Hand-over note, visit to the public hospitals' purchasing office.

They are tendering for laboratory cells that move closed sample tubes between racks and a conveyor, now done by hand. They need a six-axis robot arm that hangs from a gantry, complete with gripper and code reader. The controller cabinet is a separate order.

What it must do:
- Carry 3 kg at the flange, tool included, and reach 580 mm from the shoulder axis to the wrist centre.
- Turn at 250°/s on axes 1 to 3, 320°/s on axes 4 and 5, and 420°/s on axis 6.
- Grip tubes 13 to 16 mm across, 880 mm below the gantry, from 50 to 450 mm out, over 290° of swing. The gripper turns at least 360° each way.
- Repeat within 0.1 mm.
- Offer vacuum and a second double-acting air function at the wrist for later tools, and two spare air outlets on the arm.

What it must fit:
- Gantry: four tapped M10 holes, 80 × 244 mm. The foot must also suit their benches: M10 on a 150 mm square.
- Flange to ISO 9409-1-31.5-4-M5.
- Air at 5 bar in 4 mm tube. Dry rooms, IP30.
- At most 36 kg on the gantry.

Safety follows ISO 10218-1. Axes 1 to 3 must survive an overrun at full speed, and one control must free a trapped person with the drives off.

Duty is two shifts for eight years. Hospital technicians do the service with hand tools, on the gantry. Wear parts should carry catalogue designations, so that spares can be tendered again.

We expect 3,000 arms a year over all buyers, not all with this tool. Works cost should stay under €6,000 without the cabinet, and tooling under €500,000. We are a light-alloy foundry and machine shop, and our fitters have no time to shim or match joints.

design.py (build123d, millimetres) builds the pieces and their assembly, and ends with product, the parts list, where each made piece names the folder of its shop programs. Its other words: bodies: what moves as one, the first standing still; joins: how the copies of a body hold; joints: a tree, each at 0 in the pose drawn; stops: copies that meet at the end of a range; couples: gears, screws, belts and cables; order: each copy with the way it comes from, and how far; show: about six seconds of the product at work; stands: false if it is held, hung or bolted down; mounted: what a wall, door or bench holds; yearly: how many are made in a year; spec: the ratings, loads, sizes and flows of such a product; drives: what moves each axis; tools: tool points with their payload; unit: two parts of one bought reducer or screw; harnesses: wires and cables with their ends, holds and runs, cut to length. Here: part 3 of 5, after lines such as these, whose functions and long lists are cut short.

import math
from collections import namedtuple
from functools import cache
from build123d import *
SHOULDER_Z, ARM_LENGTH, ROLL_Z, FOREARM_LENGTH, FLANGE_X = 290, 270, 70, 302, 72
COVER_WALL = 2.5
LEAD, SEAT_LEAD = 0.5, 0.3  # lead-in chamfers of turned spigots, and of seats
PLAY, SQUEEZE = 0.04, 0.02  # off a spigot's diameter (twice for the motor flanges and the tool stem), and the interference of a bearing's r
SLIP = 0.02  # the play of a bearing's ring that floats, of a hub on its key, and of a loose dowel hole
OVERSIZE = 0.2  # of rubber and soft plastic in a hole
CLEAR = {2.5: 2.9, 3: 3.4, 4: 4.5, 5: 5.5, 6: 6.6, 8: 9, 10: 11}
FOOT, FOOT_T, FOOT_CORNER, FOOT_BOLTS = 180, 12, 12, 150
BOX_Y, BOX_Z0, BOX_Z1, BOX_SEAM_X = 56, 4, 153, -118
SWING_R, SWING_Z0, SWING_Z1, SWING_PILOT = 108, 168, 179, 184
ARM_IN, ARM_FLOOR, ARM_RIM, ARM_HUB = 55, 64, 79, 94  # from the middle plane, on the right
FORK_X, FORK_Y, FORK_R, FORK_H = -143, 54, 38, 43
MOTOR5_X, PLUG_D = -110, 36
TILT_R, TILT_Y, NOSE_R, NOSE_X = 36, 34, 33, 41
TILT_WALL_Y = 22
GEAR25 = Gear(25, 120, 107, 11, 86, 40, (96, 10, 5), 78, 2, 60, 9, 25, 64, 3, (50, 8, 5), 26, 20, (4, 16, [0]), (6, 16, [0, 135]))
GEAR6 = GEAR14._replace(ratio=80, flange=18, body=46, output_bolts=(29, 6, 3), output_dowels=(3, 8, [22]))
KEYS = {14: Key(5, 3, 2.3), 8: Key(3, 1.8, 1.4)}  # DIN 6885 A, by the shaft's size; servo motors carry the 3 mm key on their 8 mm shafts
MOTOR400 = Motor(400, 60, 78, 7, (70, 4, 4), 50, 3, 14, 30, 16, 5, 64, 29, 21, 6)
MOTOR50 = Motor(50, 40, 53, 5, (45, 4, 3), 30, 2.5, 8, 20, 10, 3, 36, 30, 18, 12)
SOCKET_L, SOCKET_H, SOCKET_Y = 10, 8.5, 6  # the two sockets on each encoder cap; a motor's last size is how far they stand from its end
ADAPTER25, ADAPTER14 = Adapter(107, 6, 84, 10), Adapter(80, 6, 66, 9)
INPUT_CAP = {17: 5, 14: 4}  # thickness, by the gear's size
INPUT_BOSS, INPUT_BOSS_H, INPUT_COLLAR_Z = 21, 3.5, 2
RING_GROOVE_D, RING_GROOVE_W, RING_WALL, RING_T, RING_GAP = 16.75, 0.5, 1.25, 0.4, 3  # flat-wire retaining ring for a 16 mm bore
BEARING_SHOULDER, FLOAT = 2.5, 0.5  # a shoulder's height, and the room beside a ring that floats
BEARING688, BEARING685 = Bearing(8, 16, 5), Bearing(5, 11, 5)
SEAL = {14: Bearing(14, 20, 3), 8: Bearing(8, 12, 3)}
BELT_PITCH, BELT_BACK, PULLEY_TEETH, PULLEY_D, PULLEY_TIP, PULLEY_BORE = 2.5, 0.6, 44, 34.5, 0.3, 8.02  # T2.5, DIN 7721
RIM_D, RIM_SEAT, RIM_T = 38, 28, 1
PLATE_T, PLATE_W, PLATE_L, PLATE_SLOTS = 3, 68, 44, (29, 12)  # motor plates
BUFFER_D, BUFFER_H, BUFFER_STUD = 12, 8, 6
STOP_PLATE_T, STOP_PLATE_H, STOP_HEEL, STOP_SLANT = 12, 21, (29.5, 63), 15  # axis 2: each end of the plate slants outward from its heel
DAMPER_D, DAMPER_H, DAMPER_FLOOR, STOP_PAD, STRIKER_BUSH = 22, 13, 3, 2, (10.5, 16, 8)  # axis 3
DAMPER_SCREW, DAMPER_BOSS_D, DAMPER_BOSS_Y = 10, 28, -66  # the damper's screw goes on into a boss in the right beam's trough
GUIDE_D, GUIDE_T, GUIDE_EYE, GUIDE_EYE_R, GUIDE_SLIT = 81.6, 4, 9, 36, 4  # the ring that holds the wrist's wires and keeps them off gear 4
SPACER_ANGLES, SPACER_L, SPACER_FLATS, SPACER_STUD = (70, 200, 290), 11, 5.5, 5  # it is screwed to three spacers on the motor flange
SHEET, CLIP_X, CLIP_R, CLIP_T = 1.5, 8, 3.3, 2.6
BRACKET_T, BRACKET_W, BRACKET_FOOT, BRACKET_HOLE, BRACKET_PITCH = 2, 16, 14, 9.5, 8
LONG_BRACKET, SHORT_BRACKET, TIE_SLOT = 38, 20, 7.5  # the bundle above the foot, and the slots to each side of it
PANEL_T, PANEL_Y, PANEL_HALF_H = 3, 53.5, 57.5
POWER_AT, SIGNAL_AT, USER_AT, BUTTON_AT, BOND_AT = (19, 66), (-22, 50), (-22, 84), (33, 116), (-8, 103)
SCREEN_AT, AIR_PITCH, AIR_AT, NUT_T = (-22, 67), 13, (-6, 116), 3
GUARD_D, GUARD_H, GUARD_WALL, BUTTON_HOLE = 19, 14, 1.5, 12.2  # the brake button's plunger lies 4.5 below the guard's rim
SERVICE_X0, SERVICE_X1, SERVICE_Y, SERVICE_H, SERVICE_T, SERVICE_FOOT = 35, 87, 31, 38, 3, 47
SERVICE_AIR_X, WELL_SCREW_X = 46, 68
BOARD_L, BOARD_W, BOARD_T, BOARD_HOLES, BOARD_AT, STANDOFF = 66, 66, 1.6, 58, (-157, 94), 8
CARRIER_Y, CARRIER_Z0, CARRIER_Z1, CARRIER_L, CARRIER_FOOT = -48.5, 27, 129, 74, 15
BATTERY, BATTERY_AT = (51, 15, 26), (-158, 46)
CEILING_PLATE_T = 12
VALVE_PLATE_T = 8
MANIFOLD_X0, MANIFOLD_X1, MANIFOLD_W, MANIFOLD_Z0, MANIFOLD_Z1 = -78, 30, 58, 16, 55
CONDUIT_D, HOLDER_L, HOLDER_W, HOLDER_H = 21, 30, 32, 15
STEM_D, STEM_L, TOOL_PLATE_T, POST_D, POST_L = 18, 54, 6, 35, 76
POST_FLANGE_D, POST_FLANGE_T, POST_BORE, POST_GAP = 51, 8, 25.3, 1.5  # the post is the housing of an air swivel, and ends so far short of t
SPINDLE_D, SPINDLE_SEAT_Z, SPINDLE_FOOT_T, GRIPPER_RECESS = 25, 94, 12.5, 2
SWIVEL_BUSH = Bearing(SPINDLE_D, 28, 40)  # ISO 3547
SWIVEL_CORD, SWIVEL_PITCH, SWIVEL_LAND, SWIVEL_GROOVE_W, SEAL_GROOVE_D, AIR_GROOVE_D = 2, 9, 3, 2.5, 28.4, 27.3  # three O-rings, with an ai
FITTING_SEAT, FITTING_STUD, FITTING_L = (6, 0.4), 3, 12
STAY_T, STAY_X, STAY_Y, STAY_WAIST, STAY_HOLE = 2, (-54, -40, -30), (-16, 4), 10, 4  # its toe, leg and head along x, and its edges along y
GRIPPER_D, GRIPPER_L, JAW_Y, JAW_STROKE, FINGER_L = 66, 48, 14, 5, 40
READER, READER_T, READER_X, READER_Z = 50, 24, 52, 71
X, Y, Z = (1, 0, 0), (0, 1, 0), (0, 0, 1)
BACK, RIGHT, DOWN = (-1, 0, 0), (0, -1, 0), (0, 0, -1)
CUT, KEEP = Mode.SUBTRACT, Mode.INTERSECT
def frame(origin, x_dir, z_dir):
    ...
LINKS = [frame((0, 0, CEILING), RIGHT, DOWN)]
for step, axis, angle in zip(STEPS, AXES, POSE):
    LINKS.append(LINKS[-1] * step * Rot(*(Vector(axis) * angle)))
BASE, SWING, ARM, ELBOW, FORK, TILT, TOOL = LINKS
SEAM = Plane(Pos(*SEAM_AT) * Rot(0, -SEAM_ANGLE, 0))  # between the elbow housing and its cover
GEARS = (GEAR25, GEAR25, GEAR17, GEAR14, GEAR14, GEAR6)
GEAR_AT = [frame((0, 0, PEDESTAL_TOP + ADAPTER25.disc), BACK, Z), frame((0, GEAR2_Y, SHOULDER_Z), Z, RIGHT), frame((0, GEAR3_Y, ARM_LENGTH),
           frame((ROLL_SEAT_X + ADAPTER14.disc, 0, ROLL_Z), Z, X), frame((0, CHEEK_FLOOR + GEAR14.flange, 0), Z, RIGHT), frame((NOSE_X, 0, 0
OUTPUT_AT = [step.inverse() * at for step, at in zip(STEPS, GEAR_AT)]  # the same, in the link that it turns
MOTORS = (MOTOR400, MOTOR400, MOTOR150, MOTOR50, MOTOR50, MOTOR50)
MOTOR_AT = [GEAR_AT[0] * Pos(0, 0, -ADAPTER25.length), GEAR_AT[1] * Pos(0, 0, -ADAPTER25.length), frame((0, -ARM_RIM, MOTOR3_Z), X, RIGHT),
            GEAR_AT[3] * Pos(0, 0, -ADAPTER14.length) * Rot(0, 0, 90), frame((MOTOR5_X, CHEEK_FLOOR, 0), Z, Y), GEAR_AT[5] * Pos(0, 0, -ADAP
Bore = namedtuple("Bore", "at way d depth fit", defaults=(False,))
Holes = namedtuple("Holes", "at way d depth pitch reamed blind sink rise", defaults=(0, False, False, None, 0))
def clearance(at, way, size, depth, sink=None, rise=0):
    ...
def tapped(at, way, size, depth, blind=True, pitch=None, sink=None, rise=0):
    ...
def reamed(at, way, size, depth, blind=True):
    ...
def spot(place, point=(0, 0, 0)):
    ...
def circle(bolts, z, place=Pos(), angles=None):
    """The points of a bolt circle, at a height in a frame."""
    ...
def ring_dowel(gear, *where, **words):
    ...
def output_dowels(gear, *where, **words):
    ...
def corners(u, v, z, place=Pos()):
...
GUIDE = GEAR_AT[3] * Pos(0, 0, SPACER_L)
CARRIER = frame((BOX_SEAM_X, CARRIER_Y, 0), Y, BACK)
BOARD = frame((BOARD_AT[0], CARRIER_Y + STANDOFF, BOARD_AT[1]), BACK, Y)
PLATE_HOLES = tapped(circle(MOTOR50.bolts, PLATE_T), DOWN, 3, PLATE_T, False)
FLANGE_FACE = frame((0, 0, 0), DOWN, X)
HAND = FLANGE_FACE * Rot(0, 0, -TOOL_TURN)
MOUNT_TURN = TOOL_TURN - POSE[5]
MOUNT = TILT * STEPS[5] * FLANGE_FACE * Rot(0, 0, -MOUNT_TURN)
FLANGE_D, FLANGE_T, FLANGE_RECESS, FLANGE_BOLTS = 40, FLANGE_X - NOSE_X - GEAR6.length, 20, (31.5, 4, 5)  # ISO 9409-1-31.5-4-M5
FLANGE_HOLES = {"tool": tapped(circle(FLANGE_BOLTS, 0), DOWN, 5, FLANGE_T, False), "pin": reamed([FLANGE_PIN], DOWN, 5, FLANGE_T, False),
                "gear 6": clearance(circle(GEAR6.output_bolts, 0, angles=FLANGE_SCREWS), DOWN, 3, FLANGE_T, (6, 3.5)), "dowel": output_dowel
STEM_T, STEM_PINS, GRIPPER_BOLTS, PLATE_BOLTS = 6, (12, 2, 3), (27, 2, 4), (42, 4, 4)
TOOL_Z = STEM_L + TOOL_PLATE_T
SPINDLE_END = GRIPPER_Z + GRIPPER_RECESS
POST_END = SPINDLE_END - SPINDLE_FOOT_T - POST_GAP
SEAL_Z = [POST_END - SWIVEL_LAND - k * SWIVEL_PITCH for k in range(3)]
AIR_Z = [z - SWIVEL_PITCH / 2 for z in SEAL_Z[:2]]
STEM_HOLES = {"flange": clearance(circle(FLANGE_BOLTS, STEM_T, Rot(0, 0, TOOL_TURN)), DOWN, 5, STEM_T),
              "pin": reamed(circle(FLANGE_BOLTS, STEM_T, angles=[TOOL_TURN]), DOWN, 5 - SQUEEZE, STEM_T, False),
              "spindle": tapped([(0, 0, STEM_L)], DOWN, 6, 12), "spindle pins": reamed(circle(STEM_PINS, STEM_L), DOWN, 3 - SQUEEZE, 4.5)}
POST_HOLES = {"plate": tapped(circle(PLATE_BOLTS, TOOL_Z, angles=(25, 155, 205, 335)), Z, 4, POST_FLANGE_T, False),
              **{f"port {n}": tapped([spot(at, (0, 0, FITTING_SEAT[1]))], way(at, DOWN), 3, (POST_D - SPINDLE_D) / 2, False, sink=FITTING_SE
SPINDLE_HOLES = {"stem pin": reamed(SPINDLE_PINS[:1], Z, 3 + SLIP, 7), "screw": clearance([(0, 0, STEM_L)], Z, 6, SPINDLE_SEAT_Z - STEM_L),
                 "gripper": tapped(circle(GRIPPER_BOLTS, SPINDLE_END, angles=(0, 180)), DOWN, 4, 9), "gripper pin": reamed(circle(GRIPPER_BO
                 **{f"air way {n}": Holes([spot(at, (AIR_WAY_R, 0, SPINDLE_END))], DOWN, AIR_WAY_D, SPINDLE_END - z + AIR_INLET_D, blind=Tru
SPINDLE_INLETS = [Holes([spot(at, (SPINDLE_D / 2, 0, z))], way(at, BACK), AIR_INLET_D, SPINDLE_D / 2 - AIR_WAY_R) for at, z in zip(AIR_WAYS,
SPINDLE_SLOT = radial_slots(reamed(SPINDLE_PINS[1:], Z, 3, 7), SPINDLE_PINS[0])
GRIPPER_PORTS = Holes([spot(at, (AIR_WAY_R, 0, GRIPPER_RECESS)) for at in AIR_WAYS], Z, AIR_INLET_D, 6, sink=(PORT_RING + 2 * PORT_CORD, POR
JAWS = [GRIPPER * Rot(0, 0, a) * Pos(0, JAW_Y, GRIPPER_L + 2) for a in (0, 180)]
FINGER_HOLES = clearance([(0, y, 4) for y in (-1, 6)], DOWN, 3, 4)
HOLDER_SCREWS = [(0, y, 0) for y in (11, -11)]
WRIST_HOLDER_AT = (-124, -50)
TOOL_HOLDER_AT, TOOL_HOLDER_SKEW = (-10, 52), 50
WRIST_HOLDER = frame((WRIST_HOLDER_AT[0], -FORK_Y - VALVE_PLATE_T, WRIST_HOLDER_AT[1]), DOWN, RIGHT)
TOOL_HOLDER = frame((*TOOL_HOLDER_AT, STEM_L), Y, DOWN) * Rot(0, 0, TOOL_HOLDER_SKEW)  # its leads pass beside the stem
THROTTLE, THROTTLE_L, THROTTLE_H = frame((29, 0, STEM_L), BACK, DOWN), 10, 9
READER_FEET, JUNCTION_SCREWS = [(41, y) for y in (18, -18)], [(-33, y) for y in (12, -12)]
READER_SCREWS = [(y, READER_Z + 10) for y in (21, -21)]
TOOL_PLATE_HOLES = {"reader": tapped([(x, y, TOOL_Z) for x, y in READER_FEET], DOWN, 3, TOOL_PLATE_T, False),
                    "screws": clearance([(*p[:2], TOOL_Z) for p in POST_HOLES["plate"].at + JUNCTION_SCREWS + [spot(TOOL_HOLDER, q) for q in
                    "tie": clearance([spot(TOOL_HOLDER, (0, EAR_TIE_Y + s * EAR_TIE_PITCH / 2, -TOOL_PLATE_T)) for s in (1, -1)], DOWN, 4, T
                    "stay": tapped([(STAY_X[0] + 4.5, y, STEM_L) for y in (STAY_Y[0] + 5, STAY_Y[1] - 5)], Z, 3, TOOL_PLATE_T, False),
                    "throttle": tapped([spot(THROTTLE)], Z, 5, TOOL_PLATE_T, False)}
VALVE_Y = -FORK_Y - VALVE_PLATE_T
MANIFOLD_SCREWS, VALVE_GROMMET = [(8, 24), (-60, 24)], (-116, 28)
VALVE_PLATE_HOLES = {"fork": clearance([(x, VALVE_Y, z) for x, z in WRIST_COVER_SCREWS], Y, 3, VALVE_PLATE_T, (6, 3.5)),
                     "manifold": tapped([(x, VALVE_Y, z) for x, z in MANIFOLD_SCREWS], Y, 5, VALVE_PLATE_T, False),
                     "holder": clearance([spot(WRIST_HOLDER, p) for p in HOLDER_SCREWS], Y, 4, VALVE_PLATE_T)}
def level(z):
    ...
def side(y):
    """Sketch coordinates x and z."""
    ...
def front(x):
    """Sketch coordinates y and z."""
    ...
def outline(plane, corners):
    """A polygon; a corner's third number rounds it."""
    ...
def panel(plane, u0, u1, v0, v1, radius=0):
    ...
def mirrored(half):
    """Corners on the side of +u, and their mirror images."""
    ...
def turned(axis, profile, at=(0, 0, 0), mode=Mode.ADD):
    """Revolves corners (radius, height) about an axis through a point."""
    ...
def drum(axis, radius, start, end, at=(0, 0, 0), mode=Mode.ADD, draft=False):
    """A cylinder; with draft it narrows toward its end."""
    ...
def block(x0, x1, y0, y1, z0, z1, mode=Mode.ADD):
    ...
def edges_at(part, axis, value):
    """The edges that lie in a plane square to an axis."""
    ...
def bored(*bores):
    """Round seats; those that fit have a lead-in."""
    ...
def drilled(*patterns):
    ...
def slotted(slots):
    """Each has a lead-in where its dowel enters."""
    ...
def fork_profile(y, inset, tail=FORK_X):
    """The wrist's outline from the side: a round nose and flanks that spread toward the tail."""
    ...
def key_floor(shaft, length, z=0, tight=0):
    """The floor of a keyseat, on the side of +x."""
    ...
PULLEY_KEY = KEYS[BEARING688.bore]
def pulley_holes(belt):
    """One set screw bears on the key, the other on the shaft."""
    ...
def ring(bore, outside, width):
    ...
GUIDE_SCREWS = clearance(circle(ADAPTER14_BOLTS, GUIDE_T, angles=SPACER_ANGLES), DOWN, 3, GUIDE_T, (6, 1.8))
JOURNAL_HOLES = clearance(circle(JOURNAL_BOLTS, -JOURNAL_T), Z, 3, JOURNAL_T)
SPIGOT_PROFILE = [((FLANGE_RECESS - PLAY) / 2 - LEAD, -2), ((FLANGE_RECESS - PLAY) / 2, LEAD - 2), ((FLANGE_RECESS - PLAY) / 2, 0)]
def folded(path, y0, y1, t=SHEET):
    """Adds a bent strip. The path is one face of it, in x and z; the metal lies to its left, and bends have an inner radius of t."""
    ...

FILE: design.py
def pierced(plane, points, width, length=0, turn=0):
    """Cuts round holes or slots through the sheet that lies at a plane."""
    with BuildSketch(plane) as sketch:
        with Locations(*[p[:2] for p in points]):
            SlotOverall(length, width, rotation=turn) if length else Circle(width / 2)
    extrude(sketch.sketch, 3, both=True, mode=CUT)

def bracket_path(height):
    return [(0, height + TIE_SLOT + 3.5), (0, 0), (BRACKET_FOOT, 0)]


def cable_bracket(height, aside=0):
    """The tie may lie to one side of the foot."""
    with BuildPart() as bracket:
        folded(bracket_path(height), -BRACKET_W / 2, BRACKET_W / 2, BRACKET_T)
        if aside:
            extrude(panel(front(0), -aside - 6, 0, height - TIE_SLOT - 3.5, bracket_path(height)[0][1], 3), BRACKET_T)
        pierced(front(0), [(-aside, height + s * TIE_SLOT) for s in (1, -1)], 2, 6)
        pierced(level(0), bracket_feet(Pos()), CLEAR[3])
    return bracket.part


def make_elbow_cable_bracket():
    return cable_bracket(SHORT_BRACKET, ELBOW_TIE_Z)


def make_long_cable_bracket():
    return cable_bracket(LONG_BRACKET)


def make_short_cable_bracket():
    return cable_bracket(SHORT_BRACKET)


BRIDGE_PATH = [(-12, 12), (32, 12), (32, 0), (47, 0)]


def make_cable_bridge():
    with BuildPart() as bridge:
        folded(BRIDGE_PATH, -9, BRIDGE_TIE + 5)
        extrude(outline(level(-1), [(12, BRIDGE_TIE + 5), (22, 9), (50, 9), (50, BRIDGE_TIE + 5)]), 20, mode=CUT)
        pierced(level(0), BRIDGE_SCREWS, CLEAR[3])
        pierced(level(12), [(s * TIE_SLOT, BRIDGE_TIE) for s in (1, -1)], 2, 6, 90)
    return bridge.part


SERVICE_PATH = [(-SERVICE_FOOT, 0), *[(s * (SERVICE_Y - SERVICE_T), h * (SERVICE_H - SERVICE_T)) for s, h in ((-1, 0), (-1, 1), (1, 1), (1, 0))], (SERVICE_FOOT, 0)]
SERVICE_HOLES = {"air": tapped([(x, -SERVICE_AIR_X, SERVICE_H) for x in AIR_ROW], DOWN, 8, SERVICE_T, False, 0.75),
                 "screws": tapped([(y, -x, SERVICE_H) for x, y in WELL_SCREWS], DOWN, 3, SERVICE_T, False)}


def make_service_bracket():
    with BuildPart() as bracket:
        folded(SERVICE_PATH, -SERVICE_X1, -SERVICE_X0, SERVICE_T)
        pierced(level(0), [(y, -x) for x, y in SERVICE_SCREWS], 3.8)
        drilled(*SERVICE_HOLES.values())
    return bracket.part


CARRIER_PATH = [(0, CARRIER_L), (0, 0), (CARRIER_FOOT, 0)]
STANDOFF_HOLES = Holes(corners(BOARD_HOLES / 2, BOARD_HOLES / 2, -STANDOFF, CARRIER.inverse() * BOARD), X, 4.2, SHEET)


def make_board_carrier():
    with BuildPart() as carrier:
        folded(CARRIER_PATH, -CARRIER_Z1, -CARRIER_Z0)
        pierced(level(0), [(-BOX_BOSS_Y - CARRIER_Y, -z) for z in BOX_BOSS_Z], CLEAR[3])
        pierced(front(0), [(s * (BATTERY[2] / 2 + 0.5) - BATTERY_AT[1], BOX_SEAM_X - BATTERY_AT[0]) for s in (1, -1)], 2, 7, 90)  # for the battery's tie
        drilled(STANDOFF_HOLES)
    return carrier.part


def make_cable_bar():
    with BuildPart() as bar:
        extrude(panel(level(0), -5, 5, -BAR_Y - 4.5, BAR_Y + 4.5, 2), SHEET)
        pierced(level(0), [(0, BAR_Y), (0, -BAR_Y)], CLEAR[3])
        pierced(level(0), [(0, 5.5), (0, -5.5)], 2, 5)
    return bar.part


def make_motor_plate():
    with BuildPart() as plate:
        extrude(panel(level(0), -PLATE_W / 2, PLATE_W / 2, -PLATE_L / 2, PLATE_L / 2, 5), PLATE_T)
        pierced(level(0), [(0, 0)], MOTOR50.boss + 0.3)
        pierced(level(0), corners(*PLATE_SLOTS, 0), CLEAR[3], 6.4, 90)  # the belt is tensioned by sliding
        drilled(PLATE_HOLES)
    return plate.part


def make_stop_plate():
    """Its ends meet the shoulder's buffers full on."""
    x, z = STOP_HEEL
    with BuildPart() as plate:
        extrude(outline(side(-ARM_IN), mirrored([(0, 68, 40), (x, z, 1), (x + STOP_PLATE_H * math.tan(math.radians(STOP_SLANT)), z + STOP_PLATE_H, 3)])), -STOP_PLATE_T)
        drilled(*STOP_PLATE_HOLES.values())
    return plate.part


def make_bottom_plate():
    with BuildPart() as plate:
        drum(Z, BOTTOM_D / 2, 0, SHEET)
        pierced(level(0), circle(BOTTOM_BOLTS, 0), CLEAR[3])
    return plate.part


def make_connector_plate():
    with BuildPart() as plate:
        with BuildSketch():
            RectangleRounded(2 * PANEL_Y, 2 * PANEL_HALF_H, 5)
            with Locations(spot(on_panel(*POWER_AT))[:2]):
                RectangleRounded(POWER_CUTOUT[0] + 1, POWER_CUTOUT[1] + 1, 2, mode=CUT)
        extrude(amount=PANEL_T)
        pierced(level(0), [spot(on_panel(*at)) for at in (SIGNAL_AT, USER_AT)], ROUND_SOCKET_D + 0.4)
        pierced(level(0), [spot(on_panel(*BUTTON_AT))], BUTTON_HOLE)
        pierced(level(0), corners(*PANEL_SCREWS, 0), CLEAR[3])
        drilled(*PANEL_HOLES.values())
    return plate.part


def make_mark_plate():
    with BuildPart() as plate:
        with BuildSketch():
            SlotOverall(MARK_PITCH + 11, 11)
        extrude(amount=1)
        pierced(level(0), [(s * MARK_PITCH / 2, 0) for s in (1, -1)], CLEAR[3])
    return plate.part


def make_encoder_board():
    with BuildPart() as board:
        with BuildSketch():
            Rectangle(BOARD_L, BOARD_W)
            with GridLocations(BOARD_HOLES, BOARD_HOLES, 2, 2):
                Circle(1.6, mode=CUT)
        extrude(amount=BOARD_T)
    return board.part


# The cell's own pieces
CEILING_HOLES = {"foot": tapped(corners(FOOT_BOLTS / 2, FOOT_BOLTS / 2, 0), DOWN, 10, CEILING_PLATE_T, False), "pins": reamed(FOOT_PINS, DOWN, 6, CEILING_PLATE_T, False),
                 "gantry": clearance([(x, s * 122, 0) for x in (-8, -88) for s in (1, -1)], DOWN, 10, CEILING_PLATE_T, (22, 5))}


def make_ceiling_plate():
    with BuildPart() as plate:
        extrude(outline(level(0), [(x, s * y, r) for s in (1, -1) for x, y, r in [(98, 88, 20), (44, 143, 20), (-106, 143, 6)][::s]]), -CEILING_PLATE_T)
        drilled(*CEILING_HOLES.values())
    return plate.part


def make_valve_plate():
    x, z = WRIST_HOLDER_AT
    with BuildPart() as plate:
        extrude(fork_profile(-FORK_Y, 0), VALVE_PLATE_T)
        extrude(panel(side(-FORK_Y), x - HOLDER_W / 2, x + HOLDER_W / 2, z - 10, 0, 4), VALVE_PLATE_T)
        drum(Y, GROMMET_D / 2, VALVE_Y, -FORK_Y, (VALVE_GROMMET[0], 0, VALVE_GROMMET[1]), CUT)
        drilled(*VALVE_PLATE_HOLES.values())
    return plate.part


STEM_OUTSIDE = [*[(r - PLAY / 2, z) for r, z in SPIGOT_PROFILE], (FLANGE_D / 2 + 1, 0), (FLANGE_D / 2 + 1, STEM_T),
                (STEM_D / 2 + 1, STEM_T), (STEM_D / 2, STEM_T + 1), (STEM_D / 2, STEM_L - LEAD), (STEM_D / 2 - LEAD, STEM_L)]


def make_tool_stem():
    with BuildPart() as stem:
        turned(Z, [(0, -2), *STEM_OUTSIDE, (0, STEM_L)])
        drilled(*STEM_HOLES.values())
    return stem.part


def make_tool_plate():
    """Its ear carries the conduit's holder."""
    with BuildPart() as plate:
        extrude(outline(level(STEM_L), [(49, -27, 4), (49, 27, 4), (-54, 22, 4), (-54, -27, 4)]), TOOL_PLATE_T)
        extrude(panel(Plane(TOOL_HOLDER), -HOLDER_L / 2, HOLDER_L / 2, -HOLDER_W / 2 - 1, TOOL_HOLDER_AT[1], 4), -TOOL_PLATE_T)
        drum(Z, SPINDLE_D / 2 + 0.75, STEM_L, TOOL_Z, mode=CUT)  # clears the spindle, and keeps the bush in
        drilled(*TOOL_PLATE_HOLES.values())
    return plate.part


POST_OUTSIDE = [(POST_FLANGE_D / 2, TOOL_Z), (POST_FLANGE_D / 2, TOOL_Z + POST_FLANGE_T), (POST_D / 2, TOOL_Z + POST_FLANGE_T), (POST_D / 2, POST_END - LEAD), (POST_D / 2 - LEAD, POST_END)]
BUSH_SEAT = Bore((0, 0, TOOL_Z), Z, SWIVEL_BUSH.outside, SWIVEL_BUSH.width + LEAD, True)  # H7
SEAL_BORE = Bore((0, 0, POST_END), DOWN, POST_BORE, POST_END - TOOL_Z, True)
POST_GROOVES = [(SEAL_GROOVE_D, z) for z in SEAL_Z] + [(AIR_GROOVE_D, z) for z in AIR_Z]


def make_tool_post():
    """The swivel's housing: it rides on the spindle by its bush, and floats along it."""
    with BuildPart() as post:
        turned(Z, [(0, TOOL_Z), *POST_OUTSIDE, (0, POST_END)])
        bored(BUSH_SEAT, SEAL_BORE)
        for d, z in POST_GROOVES:
            drum(Z, d / 2, z - SWIVEL_GROOVE_W / 2, z + SWIVEL_GROOVE_W / 2, mode=CUT)
        drilled(*POST_HOLES.values())
    return post.part


SPINDLE_JOURNAL = [(SPINDLE_D / 2 - PLAY - c, z) for c, z in ((1, STEM_L), (0, STEM_L + 3), (0, SPINDLE_END - SPINDLE_FOOT_T))]  # its taper leads it through the O-rings
SPINDLE_FOOT = [(POST_D / 2 - PLAY - c, SPINDLE_END - z) for c, z in ((LEAD, SPINDLE_FOOT_T), (0, SPINDLE_FOOT_T - LEAD), (0, LEAD), (LEAD, 0))]
SPINDLE_WELL = Bore((0, 0, SPINDLE_END), DOWN, 11, SPINDLE_END - SPINDLE_SEAT_Z)


def make_gripper_spindle():
    """It carries the gripper through the post, and takes the air from the post's two grooves to the gripper's ports"""
    with BuildPart() as spindle:
        turned(Z, [(0, STEM_L), *SPINDLE_JOURNAL, *SPINDLE_FOOT, (0, SPINDLE_END)])
        bored(SPINDLE_WELL)
        drilled(*SPINDLE_HOLES.values(), *SPINDLE_INLETS)
        slotted(SPINDLE_SLOT)
    return spindle.part


STAY_Z, STAY_SCREWS = NOSE_X + GEAR6.flange - FLANGE_X, (3, 4)  # the face of gear 6, and which of its screws hold the stay
STAY_PATH = [(STAY_X[0], STEM_L - STAY_T), (STAY_X[1], STEM_L - STAY_T), (STAY_X[1], STAY_Z), (STAY_X[2], STAY_Z)]


def make_torque_stay():
    """Behind the stem. Its head lies under two screws of gear 6, where it enters the fork's slot at the end of axis 5; its leg gives to the spindle's run-out"""
    head, bolts = level(STAY_Z).rotated((0, 0, 180 + MOUNT_TURN)), GEAR6.bolts
    with BuildPart() as stay:
        extrude(panel(head, 20, 36, -16, 16, 3), STAY_T)
        split(bisect_by=front(STAY_X[1] + 2 * STAY_T))
        folded(STAY_PATH, *STAY_Y, STAY_T)
        drum(Z, GEAR6.body / 2 + 0.2, STAY_Z, 0, mode=CUT)
        pierced(head, circle(bolts, 0, angles=(180 / bolts[1], -180 / bolts[1])), CLEAR[3])
        pierced(head, [(bolts[0] / 2 - 4, 0)], 6, 14)  # clears one of the gear's own screws
        edge, waist = STAY_Y[0], STAY_Y[1] - STAY_WAIST
        extrude(outline(front(STAY_X[1]), [(edge, -5), (waist, 10, 6), (waist, 36, 6), (edge, 46)]), STAY_T, mode=CUT)
        pierced(level(STEM_L), TOOL_PLATE_HOLES["stay"].at, STAY_HOLE)
    return stay.part


READER_PATH = [(34, TOOL_Z), (READER_X, TOOL_Z), (READER_X, 94)]


def make_reader_bracket():
    with BuildPart() as bracket:
        folded(READER_PATH, -64, 28, 2)
        fillet(bracket.edges().filter_by(Axis.X).group_by(Axis.Z)[-1], 14)
        pierced(level(TOOL_Z), READER_FEET, CLEAR[3])
        pierced(front(READER_X), READER_SCREWS, CLEAR[3])
    return bracket.part


def make_finger():
    with BuildPart() as finger:
        extrude(outline(front(0), [(-10, 0), (10, 0), (10, 4), (-6, 4), (-6, FINGER_L), (-10, FINGER_L)]), 6, both=True)
        drilled(FINGER_HOLES)
    return finger.part


# Bought: strain wave gears, from their back face
def roller_track(gear, gap):
    """The V of the crossed roller bearing, from the back."""
    r, z = gear.output / 2 + gap, (gear.cup + gear.length - gear.proud) / 2
    return [(r, gear.cup), (r, z - 2.5), (r + 2.5, z), (r, z + 2.5)]


def make_gear_ring(gear):
    """The rigid toothed ring, with the outer race of the output bearing."""
    bore, pilot, body, top = gear.flex / 2 + 0.1, (gear.pilot - PLAY) / 2, (gear.body - PLAY) / 2, gear.length - gear.proud
    track, low = roller_track(gear, 0.03), -gear.pilot_h
    groove = [(bore + 0.7, low), (bore + 0.7, low + 0.7), (bore + 2.1, low + 0.7), (bore + 2.1, low)]
    with BuildPart() as part:
        turned(Z, [(bore, low), *groove, (pilot - 0.3, low), (pilot, low + 0.3), (pilot, 0), (gear.outside / 2, 0), (gear.outside / 2, gear.flange - 0.4), (gear.outside / 2 - 0.4, gear.flange), (body, gear.flange),
                   (body, top - LEAD), (body - LEAD, top), (track[0][0], top), *track[::-1], (bore + 3, gear.cup), (bore + 3, gear.teeth_h), (bore, gear.teeth_h)])
        drilled(gear_holes(gear), ring_dowel(gear, 0, Z, 5 if gear == GEAR6 else gear.flange, blind=False))
        if gear == GEAR25:
            drilled(clearance(retaining_screws(0), Z, 4, gear.flange))
        if gear == GEAR6:
            with BuildSketch(level(gear.flange)):  # heads of the unit's own screws
                with PolarLocations(gear.bolts[0] / 2, gear.bolts[1]):
                    Circle(2.25)
                    RegularPolygon(1.1, 6, mode=CUT)
            extrude(amount=2.5)
    return part.part


def make_gear_cup(gear):
    """The flexible toothed cup, with the output flange."""
    r, out = gear.flex / 2, (gear.output - PLAY) / 2
    with BuildPart() as part:
        turned(Z, [(r - 0.6, -1), (r, -1), (r, gear.cup), *roller_track(gear, -PLAY / 2), (out, gear.length - 0.3), (out - 0.3, gear.length), (0, gear.length), (0, gear.cup), (r - 0.6, gear.cup)])
        drilled(output_holes(gear), output_dowels(gear, gear.length, DOWN, gear.output_dowels[1] / 2))
        if gear == GEAR6:
            bored(Bore((0, 0, gear.length), DOWN, FLANGE_RECESS, 2.5, True))
        drum(Z, (BEARING685.outside + SLIP) / 2, gear.cup, gear.cup + BEARING685.width + FLOAT, mode=CUT)  # for a pilot bearing, or the head of the shaft's end screw
        drum(Z, 4.5, gear.cup, gear.cup + BEARING685.width + 2 * FLOAT, mode=CUT)
    return part.part


def make_wave_generator(gear, motor):
    """The oval cam in its thin ball bearing, drawn round. Its hub is keyed, its end wall seats on the shaft, and its nose is narrower than the cup's recess."""
    r, width = gear.flex / 2 - 0.65, gear.teeth_h + 0.5
    ball = round(width * 0.27, 1)
    track, key, nose = r - ball - 0.6, KEYS[motor.shaft], min(motor.shaft, BEARING685.outside) / 2 - 0.6
    with BuildPart() as part:
        turned(Z, [(0, -0.5), (r, -0.5), (r, gear.teeth_h), (gear.hub / 2, gear.teeth_h), (gear.hub / 2, gear.cup - 0.5), (nose, gear.cup - 0.5), (nose, gear.cup), (0, gear.cup)])
        turned(Z, [(track - ball + 0.3, -1), (track + ball - 0.3, -1), (track + ball - 0.3, gear.teeth_h), (track - ball + 0.3, gear.teeth_h)], mode=CUT)
        with Locations((0, 0, width / 2 - 0.5)), PolarLocations(track, 19):
            Sphere(ball, rotation=(0, 90, 0))
        drum(Z, (motor.shaft + SLIP) / 2, -1, gear.shaft_end, mode=CUT)
        drum(Z, BEARING685.bore / 2 + 0.1, 0, gear.cup, mode=CUT)
        block(0, motor.shaft / 2 + key.hub_depth, -key.width / 2, key.width / 2, -1, gear.shaft_end, CUT)
        if gear != GEAR25:
            drum(Z, INPUT_BOSS / 2 + 0.7, -1, INPUT_BOSS_H + FLOAT, mode=CUT)
    return part.part


def make_o_ring(gear):
    with BuildPart() as part:
        Torus(gear.flex / 2 + 1.5, 0.5)
    return part.part


# Bought: servo motors, from their flange
def motor_section(motor, z, relieved=True):
    with BuildSketch(level(z)) as sketch:
        Rectangle(motor.frame, motor.frame)
        Circle(motor.corner / 2, mode=KEEP)
        if relieved:  # flutes for the screws' heads and the driver
            with PolarLocations(motor.bolts[0] / 2 + 5, 4, 45):
                SlotCenterToCenter(10, 2 * motor.bolts[2] + 0.4, mode=CUT)
    return sketch.sketch


def make_stator(motor):
    with BuildPart() as part:
        extrude(motor_section(motor, 0, False), -motor.flange)
        extrude(motor_section(motor, 0), -motor.stator)
        turned(Z, [(0, 0), ((motor.boss - PLAY) / 2, 0), ((motor.boss - PLAY) / 2, motor.boss_h - LEAD), (motor.boss / 2 - LEAD, motor.boss_h), (0, motor.boss_h)])
        drum(Z, motor.shaft / 2 + 0.03, -motor.stator, motor.boss_h, mode=CUT)
        drum(Z, motor.frame / 4 + 0.4, 5 - motor.stator, -9, mode=CUT)
        drilled(motor_holes(motor))
    return part.part


def make_rotor(motor):
    """Shaft, magnets, brake disc and code disc."""
    rear = -motor.stator - motor.brake
    with BuildPart() as part:
        turned(Z, [(0, rear - 6), (motor.shaft / 2, rear - 6), (motor.shaft / 2, motor.shaft_l - LEAD), (motor.shaft / 2 - LEAD, motor.shaft_l), (0, motor.shaft_l)])
        drum(Z, motor.frame / 4, 5.1 - motor.stator, -9.1)
        drum(Z, motor.frame * 0.36, -motor.stator - 6, -motor.stator - 3)
        drum(Z, motor.frame * 0.3, rear - 7, rear - 6)
        extrude(key_floor(motor.shaft, motor.key_l, motor_key_z(motor), SQUEEZE), motor.shaft, mode=CUT)
        drilled(shaft_end_hole(motor))
    return part.part


def make_brake(motor):
    with BuildPart() as part:
        extrude(motor_section(motor, -motor.stator), -motor.brake)
        drum(Z, motor.frame * 0.36 + 1, -motor.stator - 6.3, -motor.stator, mode=CUT)
        drum(Z, motor.shaft / 2 + 1, -motor.stator - motor.brake, -motor.stator, mode=CUT)
    return part.part


def socket_mouth(motor, hand):
    """The mouth of a motor's power socket (hand 1) or encoder socket (hand -1), with z outward: to the side on the large motors, to the rear on the small."""
    z = motor.sockets - motor.stator - motor.brake - motor.encoder
    if motor == MOTOR400:
        return frame((motor.frame / 2 + 1, hand * SOCKET_Y, z), Y, X)
    return frame(((motor.frame + SOCKET_H) / 2 - 0.5, hand * SOCKET_Y, z), Y, DOWN)


def make_encoder(motor):
    rear, half = -motor.stator - motor.brake, motor.frame / 2 - 0.5
    end = rear - motor.encoder
    with BuildPart() as part:
        turned(Z, [(0, rear), (half - 0.5, rear), (half - 0.5, end, 3), (0, end)])
        if motor == MOTOR400:
            extrude(panel(Plane(socket_mouth(motor, 0)), -2 * SOCKET_Y, 2 * SOCKET_Y, -SOCKET_L / 2, SOCKET_L / 2), -SOCKET_L)
        else:
            block(half - 6, half + SOCKET_H, -2 * SOCKET_Y, 2 * SOCKET_Y, end + motor.sockets, end + motor.sockets + SOCKET_L)
            extrude(motor_section(motor, rear), SOCKET_L, mode=CUT)
        drum(Z, motor.frame * 0.3 + 1, rear - 9, rear, mode=CUT)
        for hand, height in ((1, 7.2), (-1, 4.5)):
            with Locations(socket_mouth(motor, hand)):
                Box(10.3, height, 12.4, mode=CUT)
    return part.part


# Bought: bearings, seals, belts and stops
def ball_track(bearing, gap):
    """The inner ring's shoulders and, on the joints' bearings, the row of balls between them, drawn as a ridge."""
    section, middle = (bearing.outside - bearing.bore) / 2, bearing.width / 2
    r, ball = bearing.bore / 2 + 0.32 * section + gap, 0.3 * section
    return [(r, 0), *[(r, middle - ball), (r + ball, middle), (r, middle + ball)] * (bearing.bore > BEARING688.bore), (r, bearing.width)]


def make_inner_ring(bearing):
    with BuildPart() as part:
        turned(Z, [(bearing.bore / 2, 0), *ball_track(bearing, 0), (bearing.bore / 2, bearing.width)])
    return part.part


def make_outer_ring(bearing):
    with BuildPart() as part:
        turned(Z, [(bearing.outside / 2, 0), *ball_track(bearing, 0.2), (bearing.outside / 2, bearing.width)])
    return part.part


def make_retaining_ring():
    with BuildPart() as part:
        add(ring(RING_GROOVE_D - 2 * RING_WALL, RING_GROOVE_D, RING_T))
        block(0, RING_GROOVE_D, -RING_GAP / 2, RING_GAP / 2, 0, RING_T, CUT)
    return part.part


def make_shaft_seal(motor):
    r, out, width = motor.shaft / 2, (SEAL[motor.shaft].outside + OVERSIZE) / 2, SEAL[motor.shaft].width
    with BuildPart() as seal:
        turned(Z, [(r + 0.6, 0), (out, 0), (out, width), (out - 0.7, width), (out - 0.7, 0.8), (r + 1, 0.8), (r + 0.5, width - 0.4), (r, width - 0.4), (r, width - 1)])
    return seal.part


def make_belt(span, width):
    """It runs along y from the motor's pulley. Teeth are drawn on the free strands."""
    r = PULLEY_D / 2
    with BuildPart() as belt:
        with BuildSketch(level(RIM_T + 0.25)):
            with Locations((0, span / 2)):
                SlotCenterToCenter(span, PULLEY_D + 2 * BELT_BACK, rotation=90)
                SlotCenterToCenter(span, PULLEY_D, rotation=90, mode=CUT)
                for hand in (1, -1):
                    with Locations((hand * (r - 0.3), 0)), GridLocations(0, BELT_PITCH, 1, round(span / BELT_PITCH) - 4):
                        Trapezoid(1.55, 0.8, 70, rotation=hand * 90)
        extrude(amount=width)
    return belt.part


def make_damper():
    """Its screw clamps a steel bush of 16 x 3 that is moulded into the floor"""
    hole, head = DAMPER_SCREW / 2 + 0.15, HEADS[DAMPER_SCREW][0] / 2 + 0.1
    with BuildPart() as damper:
        turned(Z, [(hole, 0), (DAMPER_D / 2, 0), (DAMPER_D / 2, DAMPER_H, 1.5), (head, DAMPER_H), (head, DAMPER_FLOOR), (hole, DAMPER_FLOOR)])
    return damper.part


def make_buffer():
    """Polyurethane, bonded to a steel disc with a stud."""
    with BuildPart() as buffer:
        turned(Z, [(0, -BUFFER_STUD), (2, -BUFFER_STUD), (2, 0), (BUFFER_D / 2, 0), (BUFFER_D / 2, BUFFER_H, 1), (0, BUFFER_H)])
    return buffer.part


SPACER_HOLE = tapped([(0, 0, SPACER_L)], DOWN, 3, 6, False)


def make_guide_spacer():
    with BuildPart() as spacer:
        panel_fitting(3, SPACER_STUD, SPACER_FLATS, SPACER_L)
        drilled(SPACER_HOLE)
    return spacer.part


def make_grommet():
    """With a lip on each side of the wall."""
    r, wall = (GROMMET_D + OVERSIZE) / 2, VALVE_PLATE_T
    with BuildPart() as grommet:
        turned(Z, [(5.2, -1.2), (r + 1, -1.2), (r + 1, 0), (r, 0), (r, wall), (r + 0.6, wall), (r - 0.3, wall + 1.2), (5.2, wall + 1.2), (GUIDE_EYE / 2, wall - 2), (GUIDE_EYE / 2, 1)])
    return grommet.part


def make_cable_clip():
    with BuildPart() as clip:
        block(-4, CLIP_X, -3.5, 3.5, 0, CLIP_T)
        drum(Y, CLIP_R, -3.5, 3.5, (CLIP_X, 0, CLIP_R))
        drum(Y, CLIP_R - 1.1, -4, 4, (CLIP_X, 0, CLIP_R), CUT)
        pierced(level(0), [(0, 0)], CLEAR[3])
    return clip.part


def make_hole_plug():
    with BuildPart() as plug:
        turned(Z, [(0, 1), (PLUG_D / 2 + 1.5, 1), (PLUG_D / 2 + 1.5, 0), ((PLUG_D + OVERSIZE) / 2, 0), ((PLUG_D + OVERSIZE) / 2, -6), (PLUG_D / 2 - 1.2, -7), (PLUG_D / 2 - 1.2, -0.3), (0, -0.3)])
    return plug.part


# Bought: sockets, plugs, fittings and the battery, from the outer face of their panel
def make_power_socket():
    with BuildPart() as socket:
        for (w, h), start, end in ((POWER_SOCKET, 0, POWER_FLANGE), (POWER_CUTOUT, -8, 20)):
            extrude(panel(level(start), -w / 2, w / 2, -h / 2, h / 2, 3), end - start)
        drilled(clearance(corners(*POWER_SCREWS, 0), Z, 3, POWER_FLANGE))
    return socket.part


def make_power_plug():
    w, h = POWER_CUTOUT[0] / 2, POWER_CUTOUT[1] / 2
    with BuildPart() as plug:
        loft([panel(level(z), -w - 4, w + 4, -h - grow, h + grow, 6) for z, grow in ((8, 4), (30, 4), (76, -2))], ruled=True)
        extrude(panel(level(8), -w, w, -h, h, 3), 12, mode=CUT)
        with BuildSketch(level(76)):
            RegularPolygon(16, 6)
        extrude(amount=8)
        turned(Z, [(0, 84), (13, 84), (13, 94, 4), (0, 94)])
        for out in (Y, RIGHT):  # pegs of the latch
            turned(out, [(0, h + 3), (2, h + 3), (2, h + 6.5), (3, h + 6.5), (3, h + 8), (0, h + 8)], (0, 0, 15))
    return plug.part


def make_round_socket():
    with BuildPart() as socket:
        extrude(panel(level(0), -ROUND_SOCKET / 2, ROUND_SOCKET / 2, -ROUND_SOCKET / 2, ROUND_SOCKET / 2, 2.5), 2)
        drum(Z, ROUND_SOCKET_D / 2, -8, 13)
        drum(Z, 6.5, 5, 13, mode=CUT)
        extrude(panel(side(SHELL_TAG[1]), -1.5, 1.5, SHELL_TAG[2], 0, 1), 0.25, both=True)  # the shell's solder tag
        drilled(clearance(corners(ROUND_SOCKET_SCREWS, ROUND_SOCKET_SCREWS, 0), Z, 3, 2))
    return socket.part

def make_round_plug():
    with BuildPart() as plug:
        turned(Z, [(0, 13), (ROUND_SOCKET_D / 2, 13), (ROUND_SOCKET_D / 2, 5), (11, 5), (11, 19, 1), (9, 19), (9, 44), (6, 56), (0, 56)])
    return plug.part


def panel_fitting(thread, below, flats, above):
    drum(Z, thread / 2, -below, 0)
    with BuildSketch() as hexagon:
        RegularPolygon(flats / 2, 6, major_radius=False, rotation=30)
    extrude(hexagon.sketch, above)


def make_lock_nut(thread, flats):
    with BuildPart() as nut:
        with BuildSketch():
            RegularPolygon(flats / 2, 6, major_radius=False, rotation=30)
            Circle(thread / 2, mode=CUT)
        extrude(amount=-NUT_T)
    return nut.part


def make_air_port():
    with BuildPart() as port:
        panel_fitting(8, 10, 10, 4)
        drum(Z, 4, 4, 10)
        drum(Z, 1.25, -10, 10, mode=CUT)
        drum(Z, 2, 2, 10, mode=CUT)
    return port.part


def make_brake_button():
    with BuildPart() as button:
        turned(Z, [(0, -14), (6, -14), (6, 0), (7.5, 0), (7.5, 3, 0.5), (4.5, 3), (4.5, 8, 1.5), (0, 8)])
    return button.part


def make_battery():
    length, height, width = BATTERY
    with BuildPart() as battery:
        extrude(panel(front(0), -width / 2, width / 2, 0, height, 6), length / 2, both=True)
    return battery.part


def make_battery_tie():
    _, height, width = BATTERY
    with BuildPart() as tie:
        for grow, mode in ((1, Mode.ADD), (0, CUT)):
            extrude(outline(front(0), mirrored([(width / 2 + grow, -SHEET - grow), (width / 2 + grow, height + grow, 6 + grow)])), 2.3, both=True, mode=mode)
    return tie.part


# Bought: the valve terminal in the wrist's frame, the conduit's holders, and the tool's units
def make_manifold():
    with BuildPart() as manifold:
        block(MANIFOLD_X0, MANIFOLD_X1, VALVE_Y - MANIFOLD_W, VALVE_Y, MANIFOLD_Z0, MANIFOLD_Z1)
        chamfer(manifold.edges(), 1)
        drilled(clearance([(x, VALVE_Y - MANIFOLD_W, z) for x, z in MANIFOLD_SCREWS], Y, 5, MANIFOLD_W, (9.5, 5)))
    return manifold.part


def make_ejector():
    y = VALVE_Y - MANIFOLD_W
    with BuildPart() as ejector:
        extrude(outline(front(-22), [(y + 3, MANIFOLD_Z0), (y + 3, 4, 2), (y + 16, -20, 3), (VALVE_Y - 16, -20, 3), (VALVE_Y - 4, -2, 2), (VALVE_Y - 4, MANIFOLD_Z0)]), 46)
        for x in (12, -10):  # filter bowls
            turned(Z, [(0, -18), (9, -18), (9, -36), (10, -36), (10, -46, 3), (0, -46)], (x, y + 28, 0))
    return ejector.part


def make_solenoid_valve():
    y = VALVE_Y - MANIFOLD_W
    with BuildPart() as valve:
        extrude(outline(front(0), [(y + 3, MANIFOLD_Z0), (y + 3, 3, 1), (y + 18, 3), (y + 18, -20, 2), (VALVE_Y - 8, -20, 2), (VALVE_Y - 8, MANIFOLD_Z0)]), 7.5, both=True)
        drum(Z, 3, 0, 3, (0, y + 10, 0))  # manual override
    return valve.part


def make_silencer():
    with BuildPart() as silencer:
        with BuildSketch():
            RegularPolygon(6, 6)
        extrude(amount=5)
        turned(Z, [(0, 5), (5, 5), (3.5, 24, 2), (0, 24)])
    return silencer.part


def make_vacuum_switch():
    with BuildPart() as switch:
        extrude(panel(level(0), -15, 15, -22, 22, 3), 22)
        fillet(edges_at(switch, Z, 22), 2)
        extrude(panel(side(-22), -10, 10, 9, 18, 1), -0.6, mode=CUT)  # display
        for x in (-7, 0, 7):  # keys
            drum(Y, 2, -22.6, -22, (x, 0, 4.5))
    return switch.part


HOLDER_HOLES = tapped(HOLDER_SCREWS, Z, 4, 7.5, False)


def make_conduit_holder():
    with BuildPart() as holder:
        extrude(outline(front(0), mirrored([(HOLDER_W / 2, 0), (HOLDER_W / 2, HOLDER_H + 15, 7)])), HOLDER_L / 2, both=True)
        drum(X, CONDUIT_D / 2, -HOLDER_L, HOLDER_L, (0, 0, HOLDER_H), CUT)
        with BuildSketch(level(HOLDER_H)):  # seam of the lid
            Rectangle(HOLDER_L + 1, HOLDER_W + 1)
            Rectangle(HOLDER_L - 1, HOLDER_W - 1, mode=CUT)
        extrude(amount=0.3, both=True, mode=CUT)
        for hand in (1, -1):  # windows of its catches
            extrude(panel(side(hand * HOLDER_W / 2), -6, 6, HOLDER_H - 5, HOLDER_H - 2), 1, both=True, mode=CUT)
        drilled(HOLDER_HOLES)
    return holder.part


def jaw_section(y, gap):
    return outline(side(y), mirrored([(8 + gap, -12 - gap), (8 + gap, -7 + gap), (6 + gap, -7 + gap), (6 + gap, 0)]))


def make_gripper():
    with BuildPart() as gripper:
        turned(Z, [(0, 0), (GRIPPER_D / 2, 0, 2), (GRIPPER_D / 2, GRIPPER_L, 2), (0, GRIPPER_L)])
        block(-24, 24, -GRIPPER_D, GRIPPER_D, 0, GRIPPER_L, KEEP)
        extrude(Pos(0, 0, GRIPPER_L + 2) * jaw_section(0, 0.03), JAW_Y + 10 + JAW_STROKE, both=True, mode=CUT)
        drilled(clearance(circle(GRIPPER_BOLTS, GRIPPER_L, angles=(0, 180)), DOWN, 4, GRIPPER_L, (7.6, GRIPPER_L - GRIPPER_RECESS - 5)),
                reamed(circle(GRIPPER_BOLTS, GRIPPER_RECESS, angles=[90]), Z, 3 + SLIP, 4.5), GRIPPER_PORTS)
        bored(Bore((0, 0, 0), Z, POST_D, GRIPPER_RECESS, True))
    return gripper.part


JAW_HOLES = tapped([(x, y, 0) for x, y, _ in FINGER_HOLES.at], DOWN, 3, 7, False)


def make_gripper_jaw():
    with BuildPart() as jaw:
        extrude(jaw_section(0, 0), 10, both=True)
        drilled(JAW_HOLES)
    return jaw.part


READER_HOLES = tapped([(READER_X, y, z) for y, z in READER_SCREWS], X, 3, 7, False)


def reader_pane():
    return panel(front(READER_X + READER_T), -13, 13, READER_Z - 10, READER_Z + 16, 4)


def make_code_reader():
    with BuildPart() as reader:
        extrude(panel(front(READER_X), -READER / 2, READER / 2, READER_Z - READER / 2, READER_Z + READER / 2, 5), READER_T)
        fillet(edges_at(reader, X, READER_X + READER_T), 2)
        extrude(panel(front(READER_X + READER_T), -15, 15, READER_Z - 12, READER_Z + 18, 6), 1)  # bezel
        extrude(reader_pane(), 2, both=True, mode=CUT)
        with BuildSketch(front(READER_X + READER_T)):  # the heads of the lid's screws
            with Locations((0, READER_Z)), GridLocations(READER - 12, READER - 12, 2, 2):
                Circle(2.6)
                Circle(2.1, mode=CUT)
                RegularPolygon(1.1, 6)
        extrude(amount=-1.5, mode=CUT)
        drilled(READER_HOLES)
    return reader.part


def make_reader_window():
    with BuildPart() as window:
        extrude(reader_pane(), -2)
    return window.part


JUNCTION_HOLES = tapped([(x, y, TOOL_Z) for x, y in JUNCTION_SCREWS], Z, 4, 8, False)


def make_junction_box():
    with BuildPart() as box:
        extrude(panel(level(TOOL_Z), -54, -26, -21, 21, 4), 54)
        fillet(edges_at(box, Z, TOOL_Z + 54), 3)
        drilled(JUNCTION_HOLES)
    return box.part


def make_throttle():
    with BuildPart() as throttle:
        panel_fitting(5, 5, 9, 12)
        turned(Y, [(0, -THROTTLE_L), (4, -THROTTLE_L, 0.5), (4, THROTTLE_L, 0.5), (0, THROTTLE_L)], (0, 0, THROTTLE_H))
        turned(Z, [(0, 12), (3.5, 12), (3.5, 14), (1.5, 14), (1.5, 17), (3, 17), (3, 21), (0, 21)])  # needle and lock nut
    return throttle.part


def make_air_fitting():
    with BuildPart() as fitting:
        turned(Z, [(0, -FITTING_STUD), (1.5, -FITTING_STUD), (1.5, 0), (2.6, 0), (2.6, 1), (3.8, 1), (3.8, FITTING_L), (0, FITTING_L)])
        with BuildSketch(level(1)):
            RegularPolygon(4, 6, major_radius=False)
        extrude(amount=5)
        drum(Z, 0.6, -FITTING_STUD, FITTING_L, mode=CUT)
        drum(Z, 2, 2, FITTING_L, mode=CUT)
    return fitting.part


def make_air_seal(bore, cord):
    with BuildPart() as seal:
        Torus((bore + cord) / 2, cord / 2)
    return seal.part


def make_swivel_bush():
    return ring(SWIVEL_BUSH.bore, SWIVEL_BUSH.outside + 2 * SQUEEZE, SWIVEL_BUSH.width)


# Bought: fasteners
HEADS = {3: (5.5, 2.5), 4: (7, 3), 5: (8.5, 4), 6: (10, 5), 8: (13, 6), 10: (16, 8)}  # across the head, and across the socket's flats


def make_screw(kind, size, length):
    r, tip, (head, key) = size / 2, min(0.12 * size, 0.6), HEADS[size]
    shank = [(0, -length), (r - tip, -length), (r, tip - length), (r, 0)]
    top, key, depth = {"Screw": ([(head / 2, 0), (head / 2, 0.9 * size), (head / 2 - 0.085 * size, size), (0, size)], key, 0.55 * size),
                       "Button screw": ([(2.85, 0), (2.85, 0.25), (2.6, 0.66), (1.3, 1.65), (0, 1.65)], 2, 1),
                       "Set screw": ([(0, 0)], r, 1.56)}[kind]
    with BuildPart() as screw:
        turned(Z, shank + top)
        with BuildSketch(level(top[-1][1])):
            RegularPolygon(key / 2, 6, major_radius=False)
        extrude(amount=-depth, mode=CUT)
    return screw.part


def make_key(shaft, length):
    with BuildPart() as key:
        extrude(key_floor(shaft, length), KEYS[shaft].width)
    return key.part


LUG_T, WASHER_T, HUB_WASHER_T = 0.8, 0.5, 1  # a ring terminal, the small washers, and those on the wrist motors' shaft ends and the stay


def make_toothed_washer():
    """Pressed flat."""
    with BuildPart() as washer:
        with BuildSketch():
            Circle(4)
            Circle(2.15, mode=CUT)
            with PolarLocations(4, 11):
                Rectangle(2, 0.4, mode=CUT)
        extrude(amount=WASHER_T)
    return washer.part


def make_dowel(size, length):
    with BuildPart() as dowel:
        drum(Z, size / 2, 0, length)
        chamfer(dowel.edges().filter_by(GeomType.CIRCLE), 0.1 * size)
    return dowel.part


# Screws by sets: the body that they belong to, their kind and size, and where each head bears.
# All go in with threadlocker, but for the earth screws, which have toothed washers, and those that bear on plastic.
def heads(place, points, out, lift=0):
    return [place * Plane(Vector(p) + Vector(out) * lift, z_dir=out).location for p in points]


def over(place, holes, lift=0):
    """At the mouths of holes, lifted by what is clamped there."""
    return heads(place, holes.at, Vector(holes.way) * -1, lift)


def gear_screws(k):
    return over(LINKS[k] * GEAR_AT[k], gear_holes(GEARS[k]))


def cap_screws(k):
    return heads(LINKS[k] * GEAR_AT[k], circle(GEARS[k].bolts, -INPUT_CAP[GEARS[k].size]), DOWN)


def output_screws(k, wall):
    return over(LINKS[k + 1] * OUTPUT_AT[k], output_holes(GEARS[k]), wall)


def end_screw(k, lift=0):
    return heads(LINKS[k] * GEAR_AT[k], [(0, 0, GEARS[k].cup)], Z, lift)


def pulley_screws(place, belt):
    shaft = BEARING688.bore / 2
    tips = (shaft - PULLEY_KEY.shaft_depth + PULLEY_KEY.width, shaft)
    return [at for hole, tip in zip(pulley_holes(belt), tips) for at in over(place, hole, tip + 10 - PULLEY_D / 2)]


def socket_screws(place):
    return heads(place, corners(ROUND_SOCKET_SCREWS, ROUND_SOCKET_SCREWS, 2), Z)


BODIES = ("base", "swing", "arm", "elbow", "fork", "tilt", "tool")
CAP, BUTTON, SET = "Screw", "Button screw", "Set screw"
ROUND_SOCKETS = [BASE * PANEL * on_panel(*at) for at in (SIGNAL_AT, USER_AT)]
GUARD = BASE * PANEL * on_panel(*BUTTON_AT)
SCREWS = {
    "foot": ("base", CAP, 10, 25, over(BASE, CEILING_HOLES["foot"], FOOT_T + 2)),
    "bottom plate": ("base", BUTTON, 3, 6, over(BASE, BASE_HOLES["bottom plate"], SHEET)),
    "floor bracket": ("base", CAP, 3, 8, heads(BASE, bracket_feet(FLOOR_BRACKET), Z, BRACKET_T)),
    "box bracket": ("base", CAP, 3, 8, over(BASE, BASE_HOLES["box bracket"], BRACKET_T)),
    "carrier": ("base", CAP, 3, 8, over(BASE, BASE_HOLES["carrier"], SHEET)),
    "board": ("base", BUTTON, 3, 6, heads(BASE * BOARD, corners(BOARD_HOLES / 2, BOARD_HOLES / 2, BOARD_T), Z)),
    "earth": ("base", CAP, 4, 8, over(BASE, BASE_HOLES["earth"], LUG_T + WASHER_T)),
    "bond": ("base", CAP, 4, 6, over(BASE * PANEL, PANEL_HOLES["bond"], LUG_T + WASHER_T)),
    "base cover": ("base", CAP, 4, 20, over(BASE, BASE_COVER_HOLES["lugs"])),
    "panel": ("base", CAP, 3, 8, over(BASE, BASE_COVER_HOLES["panel"], PANEL_T)),
    "power socket": ("base", BUTTON, 3, 6, heads(BASE * PANEL * on_panel(*POWER_AT), corners(*POWER_SCREWS, POWER_FLANGE), Z)),
    "round sockets": ("base", BUTTON, 3, 6, socket_screws(ROUND_SOCKETS[0]) + socket_screws(ROUND_SOCKETS[1])),
    "gear 1": ("base", CAP, 5, 25, gear_screws(0)),
    "output 1": ("swing", CAP, 5, 20, output_screws(0, SWING_Z1 + 2 - SWING_SEAT_Z)),
    "swing bracket": ("swing", CAP, 3, 8, over(SWING, SWING_PLATE_HOLES["bracket"], BRACKET_T)),
    "dish bracket": ("swing", CAP, 3, 8, over(SWING, SWING_PLATE_HOLES["upper bracket"], BRACKET_T)),
    "swing rim": ("swing", CAP, 4, 16, over(SWING, SWING_PLATE_HOLES["rim"], -SWING_PLATE_HOLES["rim"].sink[1])),
    "right mark": ("swing", BUTTON, 3, 6, over(SWING, SWING_HOUSING_HOLES["right mark"], 1)),
    "left mark": ("swing", BUTTON, 3, 6, over(SWING, SWING_HOUSING_HOLES["left mark"], 1)),
    "bridge": ("swing", CAP, 3, 8, over(SWING, SWING_HOUSING_HOLES["bridge"], SHEET)),
    "gear 2": ("swing", CAP, 5, 25, gear_screws(1)),
    "output 2": ("arm", CAP, 5, 16, over(ARM, LOWER_ARM_HOLES["gear 2"])),
    "gear 3": ("arm", CAP, 4, 20, cap_screws(2)),
    "plate 3": ("arm", CAP, 3, 10, over(ARM, LOWER_ARM_HOLES["motor plate"], PLATE_T + WASHER_T)),
    "stop 3": ("arm", CAP, DAMPER_SCREW, 16, over(ARM, LOWER_ARM_HOLES["stop"], DAMPER_FLOOR)),
    "stop plate": ("arm", CAP, 4, 16, over(ARM, STOP_PLATE_HOLES["screws"], -STOP_PLATE_HOLES["screws"].sink[1])),
    "side plate": ("arm", CAP, 4, 12, over(ARM, SIDE_PLATE_HOLES["tie"], -0.5)),
    "arm bracket": ("arm", BUTTON, 3, 6, heads(ARM, bracket_feet(ARM_BRACKET), Y, BRACKET_T)),
    "belt cover": ("arm", CAP, 3, 8, over(ARM, LOWER_ARM_HOLES["cover"], COVER_WALL)),
    "cable cover": ("arm", CAP, 3, 8, over(ARM, SIDE_PLATE_HOLES["cover"], COVER_WALL)),
    "output 3": ("elbow", CAP, 4, 16, output_screws(2, 8)),
    "striker 3": ("elbow", CAP, 10, 20, over(ELBOW, ELBOW_HOLES["striker"], STRIKER_BUSH[2])),
    "elbow bracket": ("elbow", CAP, 3, 8, heads(ELBOW, bracket_feet(ELBOW_BRACKET), Y, BRACKET_T)),
    "drive 4": ("elbow", CAP, 3, 12, over(ELBOW, ELBOW_HOLES["drive 4"], ADAPTER14.disc)),
    "gear 4": ("elbow", CAP, 3, 16, gear_screws(3)),
    "service bracket": ("elbow", CAP, 3, 8, heads(ELBOW * SEAM.location, SERVICE_SCREWS, Z, SERVICE_T)),
    "guide": ("elbow", BUTTON, 3, 6, over(ELBOW * GUIDE, GUIDE_SCREWS, -GUIDE_SCREWS.sink[1])),
    "cable bar": ("elbow", CAP, 3, 8, heads(ELBOW * SEAM.location, [(BAR_X, BAR_Y), (BAR_X, -BAR_Y)], Z, SHEET)),
    "elbow cover": ("elbow", CAP, 3, 8, heads(ELBOW * SEAM.location, ELBOW_COVER_SCREWS + [(x, y, SERVICE_H) for x, y in WELL_SCREWS], Z, COVER_WALL)),
    "upper shell": ("elbow", BUTTON, 3, 6, over(ELBOW, ELBOW_HOLES["upper shell"], COVER_WALL - 0.6)),
    "lower shell": ("elbow", BUTTON, 3, 6, over(ELBOW, ELBOW_HOLES["lower shell"], COVER_WALL - 0.6)),
    "output 4": ("fork", CAP, 3, 60, output_screws(3, ROLL_SHAFT_L + FORK_WALL_X - FORK_X - ROLL_SHAFT_RECESS)),
    "gear 5": ("fork", CAP, 3, 16, cap_screws(4)),
    "plate 5": ("fork", CAP, 3, 8, over(FORK, FORK_HOLES["motor plate"], PLATE_T + WASHER_T)),
    "journal": ("fork", BUTTON, 3, 6, over(FORK * JOURNAL, JOURNAL_HOLES)),
    "tie mount": ("fork", BUTTON, 3, 6, over(FORK, FORK_HOLES["tie mount"], CLIP_T)),
    "wrist cover": ("fork", BUTTON, 3, 8, over(FORK, FORK_HOLES["left cover"], COVER_WALL)),
    "valve plate": ("fork", CAP, 3, 10, over(FORK, VALVE_PLATE_HOLES["fork"], -3.5)),
    "manifold": ("fork", CAP, 5, 60, over(FORK, VALVE_PLATE_HOLES["manifold"], MANIFOLD_W - 5)),
    "wrist holder": ("fork", CAP, 4, 14, over(FORK * WRIST_HOLDER, HOLDER_HOLES, VALVE_PLATE_T)),
    "output 5": ("tilt", BUTTON, 3, 10, output_screws(4, TILT_SEAT_Y - TILT_WALL_Y)),
    "gear 6": ("tilt", CAP, 3, 25, [at * Pos(0, 0, STAY_T * (k in STAY_SCREWS)) for k, at in enumerate(gear_screws(5))]),
    "tilt cap": ("tilt", CAP, 3, 8, over(TILT, TILT_HOLES["cap"], COVER_WALL)),
    "output 6": ("tool", CAP, 3, 12, over(TOOL * FLANGE_FACE, FLANGE_HOLES["gear 6"], -3.5)),
    "stem": ("tool", CAP, 5, 12, over(TOOL * HAND, STEM_HOLES["flange"])),
    "spindle": ("tool", CAP, 6, 50, over(TOOL * HAND, STEM_HOLES["spindle"], SPINDLE_SEAT_Z - STEM_L)),
    "tool plate": ("tilt", CAP, 4, 12, over(MOUNT, POST_HOLES["plate"], TOOL_PLATE_T)),
    "junction box": ("tilt", CAP, 4, 12, over(MOUNT, JUNCTION_HOLES, TOOL_PLATE_T)),
    "tool holder": ("tilt", CAP, 4, 12, over(MOUNT * TOOL_HOLDER, HOLDER_HOLES, TOOL_PLATE_T)),
    "gripper": ("tool", CAP, 4, 12, over(TOOL * HAND, SPINDLE_HOLES["gripper"], 5)),
    "reader bracket": ("tilt", CAP, 3, 8, over(MOUNT, TOOL_PLATE_HOLES["reader"], 2)),
    "reader": ("tilt", CAP, 3, 8, over(MOUNT, READER_HOLES, 2)),
    "stay": ("tilt", CAP, 3, 8, over(MOUNT, TOOL_PLATE_HOLES["stay"], STAY_T + HUB_WASHER_T)),
    **{f"finger {k + 1}": (f"jaw {k + 1}", CAP, 3, 10, over(TOOL * JAWS[k], FINGER_HOLES)) for k in range(2)},
    **{f"motor {k + 1}": (BODIES[k], CAP, m.bolts[2], length, over(LINKS[k] * MOTOR_AT[k], motor_holes(m))) for k, (m, length) in enumerate(zip(MOTORS, (14, 14, 8, 10, 8, 10)))},
    **{f"retain {k + 1}": (BODIES[k], CAP, 4, 16, heads(LINKS[k] * GEAR_AT[k], retaining_screws(GEAR25.flange), Z)) for k in (0, 1)},
    **{f"hub {k + 1}": (f"rotor {k + 1}", CAP, 5, 16, end_screw(k)) for k in (0, 1)},
    **{f"hub {k + 1}": (f"rotor {k + 1}", CAP, 3, 8, end_screw(k, HUB_WASHER_T)) for k in (3, 5)},
